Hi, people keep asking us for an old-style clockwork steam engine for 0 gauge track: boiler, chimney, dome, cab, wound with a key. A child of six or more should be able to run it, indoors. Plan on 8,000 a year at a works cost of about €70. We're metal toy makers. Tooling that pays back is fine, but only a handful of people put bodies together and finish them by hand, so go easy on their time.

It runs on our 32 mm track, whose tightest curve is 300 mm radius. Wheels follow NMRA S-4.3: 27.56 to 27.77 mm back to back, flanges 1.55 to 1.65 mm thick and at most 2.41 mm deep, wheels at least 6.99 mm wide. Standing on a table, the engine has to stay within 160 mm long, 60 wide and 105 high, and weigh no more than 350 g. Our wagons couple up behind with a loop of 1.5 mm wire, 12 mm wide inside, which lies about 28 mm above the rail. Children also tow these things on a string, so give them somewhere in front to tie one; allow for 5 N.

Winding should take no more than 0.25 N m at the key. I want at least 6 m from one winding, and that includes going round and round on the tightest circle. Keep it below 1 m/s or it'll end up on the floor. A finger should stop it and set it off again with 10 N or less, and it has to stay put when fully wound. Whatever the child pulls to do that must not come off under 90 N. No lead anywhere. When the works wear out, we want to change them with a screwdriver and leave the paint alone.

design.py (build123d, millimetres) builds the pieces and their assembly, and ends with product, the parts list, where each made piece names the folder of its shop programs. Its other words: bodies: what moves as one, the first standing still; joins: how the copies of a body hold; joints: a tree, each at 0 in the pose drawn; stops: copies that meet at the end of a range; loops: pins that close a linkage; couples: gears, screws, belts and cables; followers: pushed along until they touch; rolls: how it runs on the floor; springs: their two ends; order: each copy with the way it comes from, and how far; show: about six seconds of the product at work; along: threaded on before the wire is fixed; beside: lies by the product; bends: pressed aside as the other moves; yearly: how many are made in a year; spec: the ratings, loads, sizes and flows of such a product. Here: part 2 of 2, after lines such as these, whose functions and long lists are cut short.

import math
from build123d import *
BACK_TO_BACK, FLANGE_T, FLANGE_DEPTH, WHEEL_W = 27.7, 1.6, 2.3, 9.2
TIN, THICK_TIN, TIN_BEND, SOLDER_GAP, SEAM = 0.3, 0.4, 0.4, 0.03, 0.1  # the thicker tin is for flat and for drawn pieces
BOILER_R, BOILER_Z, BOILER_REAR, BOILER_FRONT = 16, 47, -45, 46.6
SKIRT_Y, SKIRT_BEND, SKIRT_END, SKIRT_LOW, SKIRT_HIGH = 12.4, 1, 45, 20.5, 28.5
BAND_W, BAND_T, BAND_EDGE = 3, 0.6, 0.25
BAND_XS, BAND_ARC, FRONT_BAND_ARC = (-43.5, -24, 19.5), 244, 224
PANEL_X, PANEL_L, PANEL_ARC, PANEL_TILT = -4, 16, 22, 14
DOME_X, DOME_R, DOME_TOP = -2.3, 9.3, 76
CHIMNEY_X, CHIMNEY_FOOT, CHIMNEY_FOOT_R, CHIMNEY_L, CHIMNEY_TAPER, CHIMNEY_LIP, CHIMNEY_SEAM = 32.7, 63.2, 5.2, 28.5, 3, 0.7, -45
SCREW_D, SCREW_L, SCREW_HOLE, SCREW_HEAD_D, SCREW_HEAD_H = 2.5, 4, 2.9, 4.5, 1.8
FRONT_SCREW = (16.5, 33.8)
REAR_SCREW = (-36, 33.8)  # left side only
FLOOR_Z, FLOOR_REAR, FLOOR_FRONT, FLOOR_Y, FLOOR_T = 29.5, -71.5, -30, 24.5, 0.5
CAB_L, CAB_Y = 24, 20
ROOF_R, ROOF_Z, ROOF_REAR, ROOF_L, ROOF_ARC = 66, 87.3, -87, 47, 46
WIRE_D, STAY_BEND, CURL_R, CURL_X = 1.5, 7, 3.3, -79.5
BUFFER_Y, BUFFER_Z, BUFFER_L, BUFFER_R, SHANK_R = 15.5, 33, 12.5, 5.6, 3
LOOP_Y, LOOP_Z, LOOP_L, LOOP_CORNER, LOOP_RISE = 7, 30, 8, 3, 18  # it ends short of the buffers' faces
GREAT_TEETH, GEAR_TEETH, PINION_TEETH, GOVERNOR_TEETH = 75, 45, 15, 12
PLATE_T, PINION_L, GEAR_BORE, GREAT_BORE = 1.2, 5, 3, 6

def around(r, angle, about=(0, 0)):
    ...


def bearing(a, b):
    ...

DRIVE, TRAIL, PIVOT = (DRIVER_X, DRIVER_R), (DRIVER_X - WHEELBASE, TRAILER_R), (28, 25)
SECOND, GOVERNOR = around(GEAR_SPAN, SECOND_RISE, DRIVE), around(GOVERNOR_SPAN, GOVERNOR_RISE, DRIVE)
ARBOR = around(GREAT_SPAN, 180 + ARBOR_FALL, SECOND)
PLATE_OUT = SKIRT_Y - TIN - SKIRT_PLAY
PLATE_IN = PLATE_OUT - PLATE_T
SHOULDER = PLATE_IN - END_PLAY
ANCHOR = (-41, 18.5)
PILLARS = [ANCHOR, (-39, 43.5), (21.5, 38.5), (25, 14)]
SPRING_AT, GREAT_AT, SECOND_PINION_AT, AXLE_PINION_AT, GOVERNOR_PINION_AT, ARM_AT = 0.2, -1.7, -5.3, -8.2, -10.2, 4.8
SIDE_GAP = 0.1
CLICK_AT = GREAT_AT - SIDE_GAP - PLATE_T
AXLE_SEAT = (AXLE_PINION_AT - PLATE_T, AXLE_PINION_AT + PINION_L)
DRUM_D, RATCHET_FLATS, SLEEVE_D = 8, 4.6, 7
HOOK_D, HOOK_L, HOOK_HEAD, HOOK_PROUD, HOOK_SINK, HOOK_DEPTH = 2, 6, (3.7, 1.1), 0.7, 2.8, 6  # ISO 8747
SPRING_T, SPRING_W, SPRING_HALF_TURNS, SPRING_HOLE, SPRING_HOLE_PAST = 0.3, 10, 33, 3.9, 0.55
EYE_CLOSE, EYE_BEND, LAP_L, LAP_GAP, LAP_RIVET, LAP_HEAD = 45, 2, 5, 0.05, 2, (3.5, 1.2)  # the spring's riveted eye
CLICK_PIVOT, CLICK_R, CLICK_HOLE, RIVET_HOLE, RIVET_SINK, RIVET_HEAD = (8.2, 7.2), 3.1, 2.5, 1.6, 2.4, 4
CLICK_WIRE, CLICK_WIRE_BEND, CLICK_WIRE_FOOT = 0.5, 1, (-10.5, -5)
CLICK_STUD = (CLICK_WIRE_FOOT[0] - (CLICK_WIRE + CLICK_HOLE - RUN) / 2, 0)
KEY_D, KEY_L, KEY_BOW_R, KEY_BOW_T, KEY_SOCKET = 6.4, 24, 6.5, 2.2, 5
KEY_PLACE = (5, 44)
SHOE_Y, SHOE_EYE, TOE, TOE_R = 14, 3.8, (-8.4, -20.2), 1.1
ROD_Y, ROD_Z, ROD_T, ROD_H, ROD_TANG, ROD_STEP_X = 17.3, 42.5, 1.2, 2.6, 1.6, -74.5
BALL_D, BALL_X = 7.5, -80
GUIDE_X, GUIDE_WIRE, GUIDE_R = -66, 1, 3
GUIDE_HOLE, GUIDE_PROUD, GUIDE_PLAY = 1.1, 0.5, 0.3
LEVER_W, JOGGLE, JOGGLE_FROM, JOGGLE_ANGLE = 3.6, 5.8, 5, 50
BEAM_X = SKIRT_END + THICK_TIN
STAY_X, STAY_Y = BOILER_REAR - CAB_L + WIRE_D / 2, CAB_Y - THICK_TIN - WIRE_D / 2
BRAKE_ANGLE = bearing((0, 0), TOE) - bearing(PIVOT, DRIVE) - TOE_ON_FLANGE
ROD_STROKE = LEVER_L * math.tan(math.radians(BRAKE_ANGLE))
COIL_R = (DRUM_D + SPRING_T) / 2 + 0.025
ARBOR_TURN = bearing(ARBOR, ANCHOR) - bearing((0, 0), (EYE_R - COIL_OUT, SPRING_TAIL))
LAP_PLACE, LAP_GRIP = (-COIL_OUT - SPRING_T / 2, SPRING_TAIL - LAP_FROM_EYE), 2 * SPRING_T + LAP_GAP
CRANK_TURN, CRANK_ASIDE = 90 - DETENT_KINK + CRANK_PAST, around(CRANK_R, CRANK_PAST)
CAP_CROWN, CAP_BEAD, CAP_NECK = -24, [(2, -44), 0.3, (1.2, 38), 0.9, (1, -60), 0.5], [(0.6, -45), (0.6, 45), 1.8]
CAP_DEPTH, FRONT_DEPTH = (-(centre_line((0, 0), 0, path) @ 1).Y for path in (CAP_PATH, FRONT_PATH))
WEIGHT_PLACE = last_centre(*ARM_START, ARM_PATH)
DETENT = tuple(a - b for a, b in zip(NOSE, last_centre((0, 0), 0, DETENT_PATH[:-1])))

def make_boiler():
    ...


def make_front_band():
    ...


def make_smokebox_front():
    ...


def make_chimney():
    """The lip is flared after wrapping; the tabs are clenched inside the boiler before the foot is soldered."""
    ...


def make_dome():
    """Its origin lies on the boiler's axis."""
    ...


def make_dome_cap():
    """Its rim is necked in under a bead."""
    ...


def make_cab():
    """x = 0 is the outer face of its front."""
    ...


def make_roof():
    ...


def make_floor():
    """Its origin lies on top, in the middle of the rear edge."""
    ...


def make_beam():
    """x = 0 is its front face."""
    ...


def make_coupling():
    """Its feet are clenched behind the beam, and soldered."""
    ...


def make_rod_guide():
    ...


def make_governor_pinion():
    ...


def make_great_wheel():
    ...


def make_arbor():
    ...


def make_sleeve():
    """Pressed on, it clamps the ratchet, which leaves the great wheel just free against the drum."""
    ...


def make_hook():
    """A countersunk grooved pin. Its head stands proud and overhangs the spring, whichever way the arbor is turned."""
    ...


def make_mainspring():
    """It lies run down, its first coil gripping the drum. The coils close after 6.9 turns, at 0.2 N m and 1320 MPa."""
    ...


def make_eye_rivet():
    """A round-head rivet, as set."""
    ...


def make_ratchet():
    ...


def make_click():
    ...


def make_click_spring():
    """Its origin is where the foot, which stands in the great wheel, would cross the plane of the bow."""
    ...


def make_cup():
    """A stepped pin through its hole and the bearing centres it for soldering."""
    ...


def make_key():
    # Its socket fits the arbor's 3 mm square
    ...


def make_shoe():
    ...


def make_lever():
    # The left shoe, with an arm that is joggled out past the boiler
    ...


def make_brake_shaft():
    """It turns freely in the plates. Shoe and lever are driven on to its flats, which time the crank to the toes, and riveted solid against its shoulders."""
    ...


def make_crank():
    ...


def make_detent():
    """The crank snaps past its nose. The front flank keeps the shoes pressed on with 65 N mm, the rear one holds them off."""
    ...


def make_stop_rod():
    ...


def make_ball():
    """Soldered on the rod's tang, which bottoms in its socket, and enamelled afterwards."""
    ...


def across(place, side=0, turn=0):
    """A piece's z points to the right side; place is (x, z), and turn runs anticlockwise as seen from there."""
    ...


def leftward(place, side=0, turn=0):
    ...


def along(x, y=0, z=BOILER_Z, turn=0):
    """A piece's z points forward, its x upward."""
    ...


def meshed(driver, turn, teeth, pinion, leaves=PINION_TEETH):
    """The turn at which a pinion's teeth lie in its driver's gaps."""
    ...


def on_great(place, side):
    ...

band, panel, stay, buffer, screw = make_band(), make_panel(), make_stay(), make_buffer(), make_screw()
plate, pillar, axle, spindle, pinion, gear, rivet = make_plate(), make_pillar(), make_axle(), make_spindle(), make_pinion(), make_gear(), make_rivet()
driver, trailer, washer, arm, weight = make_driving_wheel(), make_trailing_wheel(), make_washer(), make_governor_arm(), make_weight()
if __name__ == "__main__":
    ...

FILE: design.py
    assembly = Compound(children=[
        Location((0, 0, 0)) * make_boiler(),  # Boiler-1
        *[along(x) * band for x in BAND_XS],  # Band
        along(BEAM_X - BAND_W / 2) * make_front_band(),  # Front band-1
        *[along(PANEL_X, turn=way * (90 - PANEL_TILT)) * panel for way in (1, -1)],  # Panel
        along(BEAM_X + SIDE_GAP + FRONT_DEPTH) * make_smokebox_front(),  # Smokebox front-1

        Location((CHIMNEY_X, 0, CHIMNEY_FOOT)) * make_chimney(),  # Chimney-1
        Location((DOME_X, 0, BOILER_Z)) * make_dome(),  # Dome-1
        Location((DOME_X, 0, DOME_TOP - CAP_NECK[-1] + CAP_DEPTH)) * make_dome_cap(),  # Dome cap-1
        Location((BOILER_REAR, 0, 0)) * make_cab(),  # Cab-1
        Location((ROOF_REAR, 0, ROOF_Z)) * make_roof(),  # Roof-1
        *[across((STAY_X, FLOOR_Z), side) * stay for side in (STAY_Y, -STAY_Y)],  # Stay
        Location((FLOOR_REAR, 0, FLOOR_Z)) * make_floor(),  # Floor-1
        Location((BEAM_X, 0, 0)) * make_beam(),  # Beam-1
        *[along(BEAM_X, y, BUFFER_Z) * buffer for y in (-BUFFER_Y, BUFFER_Y)],  # Buffer
        Location((SKIRT_END - WIRE_D / 2, 0, LOOP_Z - (WIRE_D + THICK_TIN) / 2 * math.tan(math.radians(LOOP_RISE))), (0, -LOOP_RISE, 0)) * make_coupling(),  # Coupling-1
        along(GUIDE_X, CAB_Y + GUIDE_PROUD, ROD_Z, 90) * make_rod_guide(),  # Rod guide-1
        across(FRONT_SCREW, SKIRT_Y, -55) * screw,  # Screw-1
        *[leftward(place, SKIRT_Y) * screw for place in (FRONT_SCREW, REAR_SCREW)],  # Screw
        *[across((0, 0), side) * plate for side in (PLATE_IN, -PLATE_OUT)],  # Plate
        leftward(GOVERNOR, THICK_TIN / 2 - PLATE_IN) * make_cup(),  # Cup-1
        *[across(place) * pillar for place in PILLARS],  # Pillar
        across(ARBOR, 0, ARBOR_TURN) * make_arbor(),  # Arbor-1
        on_great((DRUM_D / 2 + HOOK_PROUD, 0), SPRING_AT + SPRING_W / 2) * Rot(0, 90, 0) * make_hook(),  # Hook-1
        on_great((0, 0), SPRING_AT) * make_mainspring(),  # Mainspring-1
        on_great(LAP_PLACE, SPRING_AT + SPRING_W / 2) * Rot(0, -90, 0) * make_eye_rivet(),  # Eye rivet-1
        on_great((0, 0), GREAT_AT) * make_great_wheel(),  # Great wheel-1
        on_great((0, 0), CLICK_AT) * make_ratchet(),  # Ratchet-1
        on_great((0, 0), -SHOULDER) * make_sleeve(),  # Sleeve-1
        on_great(CLICK_PIVOT, CLICK_AT) * make_click(),  # Click-1

        *[on_great(place, GREAT_AT) * rivet for place in (CLICK_PIVOT, CLICK_STUD)],  # Rivet
        on_great(CLICK_WIRE_FOOT, CLICK_AT + PLATE_T / 2) * make_click_spring(),  # Click spring-1
        *[across(place) * spindle for place in (SECOND, GOVERNOR)],  # Spindle
        across(SECOND, SECOND_PINION_AT, meshed(ARBOR, ARBOR_TURN, GREAT_TEETH, SECOND)) * pinion,  # Pinion-1
        across(DRIVE, AXLE_PINION_AT, meshed(SECOND, 0, GEAR_TEETH, DRIVE)) * pinion,  # Pinion-2
        across(GOVERNOR, GOVERNOR_PINION_AT, meshed(DRIVE, 0, GEAR_TEETH, GOVERNOR, GOVERNOR_TEETH)) * make_governor_pinion(),  # Governor pinion-1
        across(SECOND, SECOND_PINION_AT - PLATE_T) * gear,  # Gear-1
        across(DRIVE, AXLE_SEAT[0]) * gear,  # Gear-2
        *[across(GOVERNOR, ARM_AT, turn) * arm for turn in (0, 180)],  # Governor arm
        *[across(GOVERNOR, ARM_AT, turn) * Pos(WEIGHT_PLACE) * weight for turn in (0, 180)],  # Weight
        *[across(place) * axle for place in (DRIVE, TRAIL)],  # Axle
        *[side(DRIVE, BACK_TO_BACK / 2, 8) * driver for side in (across, leftward)],  # Driving wheel
        *[side(TRAIL, BACK_TO_BACK / 2, 25) * trailer for side in (across, leftward)],  # Trailing wheel
        across(PIVOT) * make_brake_shaft(),  # Brake shaft-1
        across(PIVOT, 0, CRANK_TURN) * Rot(90, 0, 0) * make_crank(),  # Crank-1
        across(DETENT) * make_detent(),  # Detent-1
        across(PIVOT, SHOE_Y) * make_shoe(),  # Shoe-1
        across(PIVOT, -SHOE_Y - PLATE_T) * make_lever(),  # Lever-1
        *[side(PIVOT, SHOE_Y + PLATE_T) * washer for side in (across, leftward)],  # Washer
        Location((0, ROD_Y, ROD_Z)) * make_stop_rod(),  # Stop rod-1
        along(BALL_X, ROD_Y, ROD_Z) * make_ball(),  # Ball-1
        Location((*KEY_PLACE, KEY_D / 2)) * make_key(),  # Key-1
    ])

BLACK, GREEN, GOLD, RED = "#1f2021 paint", "#18261f paint", "#b98f45 paint", "#b52d1a paint"
SHEET = "steel DC01"
WIRE, HEADING, CARBON, BRASS, SPRING = "mild steel S235", "cold-heading steel C10C", "steel C45", "brass C260", "spring steel"  # all unleaded; the wire is bright drawn, the spring strip C100S tempered to 1800 MPa
MADE = {
    "Boiler": (SHEET, GREEN), "Band": (WIRE, GOLD), "Front band": (WIRE, GOLD), "Panel": (SHEET, GREEN), "Smokebox front": (SHEET, BLACK),
    "Chimney": (SHEET, BLACK), "Dome": (SHEET, GOLD), "Dome cap": (SHEET, GOLD), "Cab": (SHEET, BLACK), "Roof": (SHEET, BLACK),
    "Stay": (WIRE, BLACK), "Floor": (SHEET, BLACK), "Beam": (SHEET, BLACK), "Buffer": (BRASS, BLACK), "Coupling": (WIRE, BLACK), "Rod guide": (WIRE, BLACK),
    "Driving wheel": ("zinc", RED), "Trailing wheel": ("zinc", RED), "Axle": (HEADING, "steel"), "Plate": (BRASS, "brass"), "Pillar": (HEADING, "steel"),
    "Arbor": (CARBON, "steel"), "Sleeve": (BRASS, "brass"), "Mainspring": (SPRING, "blackened steel"), "Great wheel": (BRASS, "brass"),
    "Ratchet": (CARBON, "blackened steel"), "Click": (CARBON, "blackened steel"), "Rivet": (HEADING, "steel"), "Click spring": (SPRING, "steel"),
    "Spindle": (HEADING, "steel"), "Pinion": (CARBON, "steel"), "Gear": (BRASS, "brass"), "Governor arm": (SPRING, "steel"), "Weight": (BRASS, "brass"), "Cup": (SHEET, "steel"),
    "Brake shaft": (HEADING, "steel"), "Shoe": (CARBON, "blackened steel"), "Lever": (CARBON, "blackened steel"), "Stop rod": (CARBON, BLACK), "Ball": (HEADING, BLACK), "Key": ("zinc", "nickel"),
    "Governor pinion": (CARBON, "steel"), "Crank": (WIRE, "steel"), "Detent": (SPRING, "blackened steel"),
}
pieces = {name: {"folder": name.lower().replace(" ", "_"), "material": material, "finish": finish} for name, (material, finish) in MADE.items()}
for name in ("Pillar", "Rivet", "Brake shaft", "Chimney", "Coupling"):
    pieces[name]["set"] = True
for name in ("Mainspring", "Click spring", "Governor arm", "Detent"):
    pieces[name]["flexible"] = True


def copies(name, count):
    return [f"{name}-{k + 1}" for k in range(count)]


def point(place, side=0):
    return [place[0], -side, place[1]]


def hinge(name, on, moves, place, **more):
    """Positive is the way the drivers turn when the engine runs forward."""
    return {"name": name, "type": "hinge", "on": on, "moves": moves, "at": point(place), "axis": [0, 1, 0], **more}


def put(names, way=None, travel=30, **more):
    return {"put": names if isinstance(names, list) else [names], **({"from": way, "travel": travel} if way else {}), **more}


UP, DOWN, FRONT, REAR, LEFT, RIGHT = [0, 0, 1], [0, 0, -1], [1, 0, 0], [-1, 0, 0], [0, 1, 0], [0, -1, 0]
CLICK_PLACE = around(math.hypot(*CLICK_PIVOT), bearing((0, 0), CLICK_PIVOT) + ARBOR_TURN, ARBOR)
HOOK_WAY, RIVET_WAY = point(around(1, ARBOR_TURN)), point(around(1, ARBOR_TURN + 180))
CRANK_WAY, LOOP_WAY = point(around(1, CRANK_TURN)), point(around(1, LOOP_RISE))

product = {
    "name": "Clockwork tinplate toy locomotive, 0 gauge",
    "yearly": 8000,
    "pieces": {
        **pieces,
        "Screw": {"bought": "slotted cheese head screw ISO 1207 M2.5x4, thread lock", "finish": "blackened steel", "material": "steel", "grams": 0.3,
                  "threads": [{"male": True, "d": SCREW_D, "pitch": 0.45, "from": [0, 0, 0], "to": [0, 0, -SCREW_L]}]},
        "Hook": {"bought": "countersunk grooved pin ISO 8747 2x6", "finish": "steel", "material": "steel", "grams": 0.15},
        "Eye rivet": {"bought": f"RIVET {LAP_RIVET}x{LAP_GRIP:g}"},
        "Washer": {"bought": "ISO7089 M2.5", "finish": "blackened steel"},
    },
    "bodies": {
        "frame": ["Boiler-1"],
        "great wheel": ["Great wheel-1", "Rivet-1", "Rivet-2", "Click spring-1"],
        "arbor": ["Arbor-1", "Hook-1", "Ratchet-1", "Sleeve-1"],
        "click": ["Click-1"],
        "second shaft": ["Spindle-1", "Pinion-1", "Gear-1"],
        "driving axle": ["Axle-1", "Pinion-2", "Gear-2", *copies("Driving wheel", 2)],
        "governor": ["Spindle-2", "Governor pinion-1", *copies("Governor arm", 2), *copies("Weight", 2)],  # at speed the arms bend and the weights swing out
        "trailing axle": ["Axle-2", *copies("Trailing wheel", 2)],
        "brake": ["Brake shaft-1", "Shoe-1", "Lever-1", "Crank-1", "Washer-1", "Washer-2"],
        "stop rod": ["Stop rod-1", "Ball-1"],
    },
    "joins": [
        # soft solder, in jigs
        *[[name, "Boiler-1", "solder"] for name in (*copies("Band", 3), "Front band-1", *copies("Panel", 2), "Smokebox front-1", "Chimney-1", "Dome-1", "Cab-1", "Floor-1", "Beam-1")],
        *[[name, "Cab-1", "solder"] for name in ("Floor-1", "Roof-1", "Rod guide-1", *copies("Stay", 2))],
        *[[name, "Roof-1", "solder"] for name in copies("Stay", 2)],
        *[[name, "Beam-1", "solder"] for name in ("Coupling-1", *copies("Buffer", 2))],
        *[[name, on, "solder"] for arm, weight in zip(copies("Governor arm", 2), copies("Weight", 2)) for name, on in ((arm, "Spindle-2"), (weight, arm))],
        ["Dome cap-1", "Dome-1", "solder"], ["Click spring-1", "Great wheel-1", "solder"], ["Cup-1", "Plate-1", "solder"], ["Crank-1", "Brake shaft-1", "solder"],
        # riveted
        *[[pillar, plate, "stake"] for pillar in copies("Pillar", 4) for plate in copies("Plate", 2)],
        *[[name, "Great wheel-1", "stake"] for name in copies("Rivet", 2)], ["Eye rivet-1", "Mainspring-1", "stake"],
        *[["Brake shaft-1", name, "stake"] for name in ("Shoe-1", "Lever-1", *copies("Washer", 2))],
        # driven on to knurls
        *[[name, "Spindle-1", "press"] for name in ("Pinion-1", "Gear-1")], ["Governor pinion-1", "Spindle-2", "press"], ["Sleeve-1", "Arbor-1", "press"],
        *[[name, "Axle-1", "press"] for name in ("Pinion-2", "Gear-2", *copies("Driving wheel", 2))],
        *[[name, "Axle-2", "press"] for name in copies("Trailing wheel", 2)],
        # driven into a drilled hole, and held by its grooves
        ["Hook-1", "Arbor-1", "press"],
        # sweated on to the tinned tang with lead-free soft solder
        ["Ball-1", "Stop rod-1", "solder"],
    ],
    "joints": [
        hinge("run", "frame", "great wheel", ARBOR),  # the spring drives it for as many turns as were wound
        hinge("wind", "great wheel", "arbor", ARBOR, axis=RIGHT),  # anticlockwise only, and until the coils close
        hinge("click", "great wheel", "click", CLICK_PLACE, range=[0, 14]),  # enough to clear the teeth; only its spring limits the lift
        hinge("second", "frame", "second shaft", SECOND),
        hinge("drive", "frame", "driving axle", DRIVE),
        hinge("governor", "frame", "governor", GOVERNOR),
        hinge("trail", "frame", "trailing axle", TRAIL),
        hinge("brake", "frame", "brake", PIVOT, range=[0, BRAKE_ANGLE], holds_by=["Detent-1", "Crank-1"]),
        # the hook's play in the lever adds 0.6 to this stroke
        {"name": "rod", "type": "slide", "on": "frame", "moves": "stop rod", "at": [BOILER_REAR, ROD_Y, ROD_Z], "axis": FRONT, "range": [0, ROD_STROKE]},
    ],
    "loops": [{"between": ["brake", "stop rod"], "at": [PIVOT[0], SHOE_Y + JOGGLE + PLATE_T / 2, ROD_Z], "axis": LEFT, "type": "slot", "along": UP}],
    "stops": [{"joint": "brake", "at": BRAKE_ANGLE, "between": ["Shoe-1", "Driving wheel-1"]}, {"joint": "rod", "at": 0, "between": ["Stop rod-1", "Cab-1"]}],
    "couples": [
        {"follows": "second", "drive": "run", "ratio": -GREAT_TEETH / PINION_TEETH, "between": ["Pinion-1", "Great wheel-1"]},
        {"follows": "drive", "drive": "second", "ratio": -GEAR_TEETH / PINION_TEETH, "between": ["Pinion-2", "Gear-1"]},
        {"follows": "governor", "drive": "drive", "ratio": -GEAR_TEETH / GOVERNOR_TEETH, "between": ["Governor pinion-1", "Gear-2"]},
    ],
    "followers": [{"joint": "click", "between": ["Click-1", "Ratchet-1"], "toward": -1}],
    "bends": [["Click spring-1", "Click-1"], ["Detent-1", "Crank-1"]],
    "springs": [{"copy": "Mainspring-1", "from": ["frame", point(ANCHOR, SPRING_AT + SPRING_W / 2)], "to": ["arbor", point(around(COIL_R, ARBOR_TURN, ARBOR), SPRING_AT + SPRING_W / 2)]}],
    # on a floor it rolls on its flanges, on track on its treads
    "rolls": {"along": FRONT, "wheels": [["drive", "Driving wheel-1"], ["trail", "Trailing wheel-1"]], "driven_by": "drive"},
    "beside": ["Key-1"],
    "spec": {
        "size": [145, None, 93], "grams": 300, "use": "toy",
        "work": [{"drive": "rod", "by": "finger", "out": "brake", "travel": BRAKE_ANGLE, "newtons": 65}],
        "loads": [{"joint": "wind", "newton_metres": 0.3}, {"joint": "rod", "newtons": 8}],
    },
    "order": [
        {"group": "body", "steps": [
            put("Boiler-1"), *[put(name, REAR, 70) for name in ("Band-3", "Band-2", "Band-1")], put("Front band-1", FRONT),
            put("Panel-1", RIGHT), put("Panel-2", LEFT), put("Chimney-1", UP), put("Dome-1", UP), put("Dome cap-1", UP),
            put("Beam-1", FRONT), put("Smokebox front-1", FRONT), put("Coupling-1", LOOP_WAY), put(copies("Buffer", 2), FRONT),
            put("Cab-1", REAR), put("Floor-1", REAR), put("Rod guide-1", RIGHT, 10), put(copies("Stay", 2), REAR), put("Roof-1", UP)]},
        {"group": "ratchet wheel", "steps": [
            put("Great wheel-1"), put("Click-1", LEFT), put("Click spring-1", LEFT), put(copies("Rivet", 2), LEFT)]},
        {"group": "winder", "steps": [
            put("Arbor-1"), put("Hook-1", HOOK_WAY), put("@ratchet wheel", LEFT), put("Ratchet-1", LEFT), put("Sleeve-1", LEFT)]},
        {"group": "second", "steps": [put("Spindle-1"), put("Gear-1", LEFT), put("Pinion-1", RIGHT)]},
        {"group": "driver", "steps": [put("Axle-1"), put("Gear-2", LEFT), put("Pinion-2", RIGHT)]},
        {"group": "fly", "steps": [put("Spindle-2"), put("Governor pinion-1", LEFT), *[put(name, RIGHT) for name in copies("Governor arm", 2)], put(copies("Weight", 2), RIGHT)]},
        {"group": "cross-shaft", "steps": [put("Brake shaft-1"), put("Crank-1", CRANK_WAY)]},
        {"group": "right plate", "steps": [put("Plate-1"), put("Cup-1", LEFT)]},
        {"group": "motor", "steps": [
            put("Plate-2"), put([*copies("Pillar", 4), "Axle-2"], RIGHT), put("@cross-shaft", RIGHT, 40), put("Detent-1", RIGHT),
            put("@driver", RIGHT, 40), put("@second", RIGHT), put("@fly", RIGHT), put("@winder", RIGHT, 40),
            put("Mainspring-1", in_place="wound"), put("Eye rivet-1", RIVET_WAY, 4),  # the eye is riveted first and slipped over its pillar
            put("@right plate", RIGHT), put(["Driving wheel-1", "Trailing wheel-1", "Shoe-1"], RIGHT), put("Washer-1", RIGHT),
            put(["Driving wheel-2", "Trailing wheel-2", "Lever-1"], LEFT), put("Washer-2", LEFT)]},
        put("@body"), put("Stop rod-1", FRONT, 140), put("Ball-1", REAR),
        put("@motor", DOWN, 60), put("Screw-1", RIGHT), put(["Screw-2", "Screw-3"], LEFT), put("Key-1", UP),
    ],
    "show": [
        {"move": {"rod": ROD_STROKE}, "seconds": 0.7},
        {"move": {"wind": 720}, "seconds": 1.8},
        {"move": {"rod": 0}, "seconds": 0.6},
        {"move": {"run": 48}, "seconds": 2.5, "steady": True},
        {"move": {"rod": ROD_STROKE}, "seconds": 0.5},
    ],
}
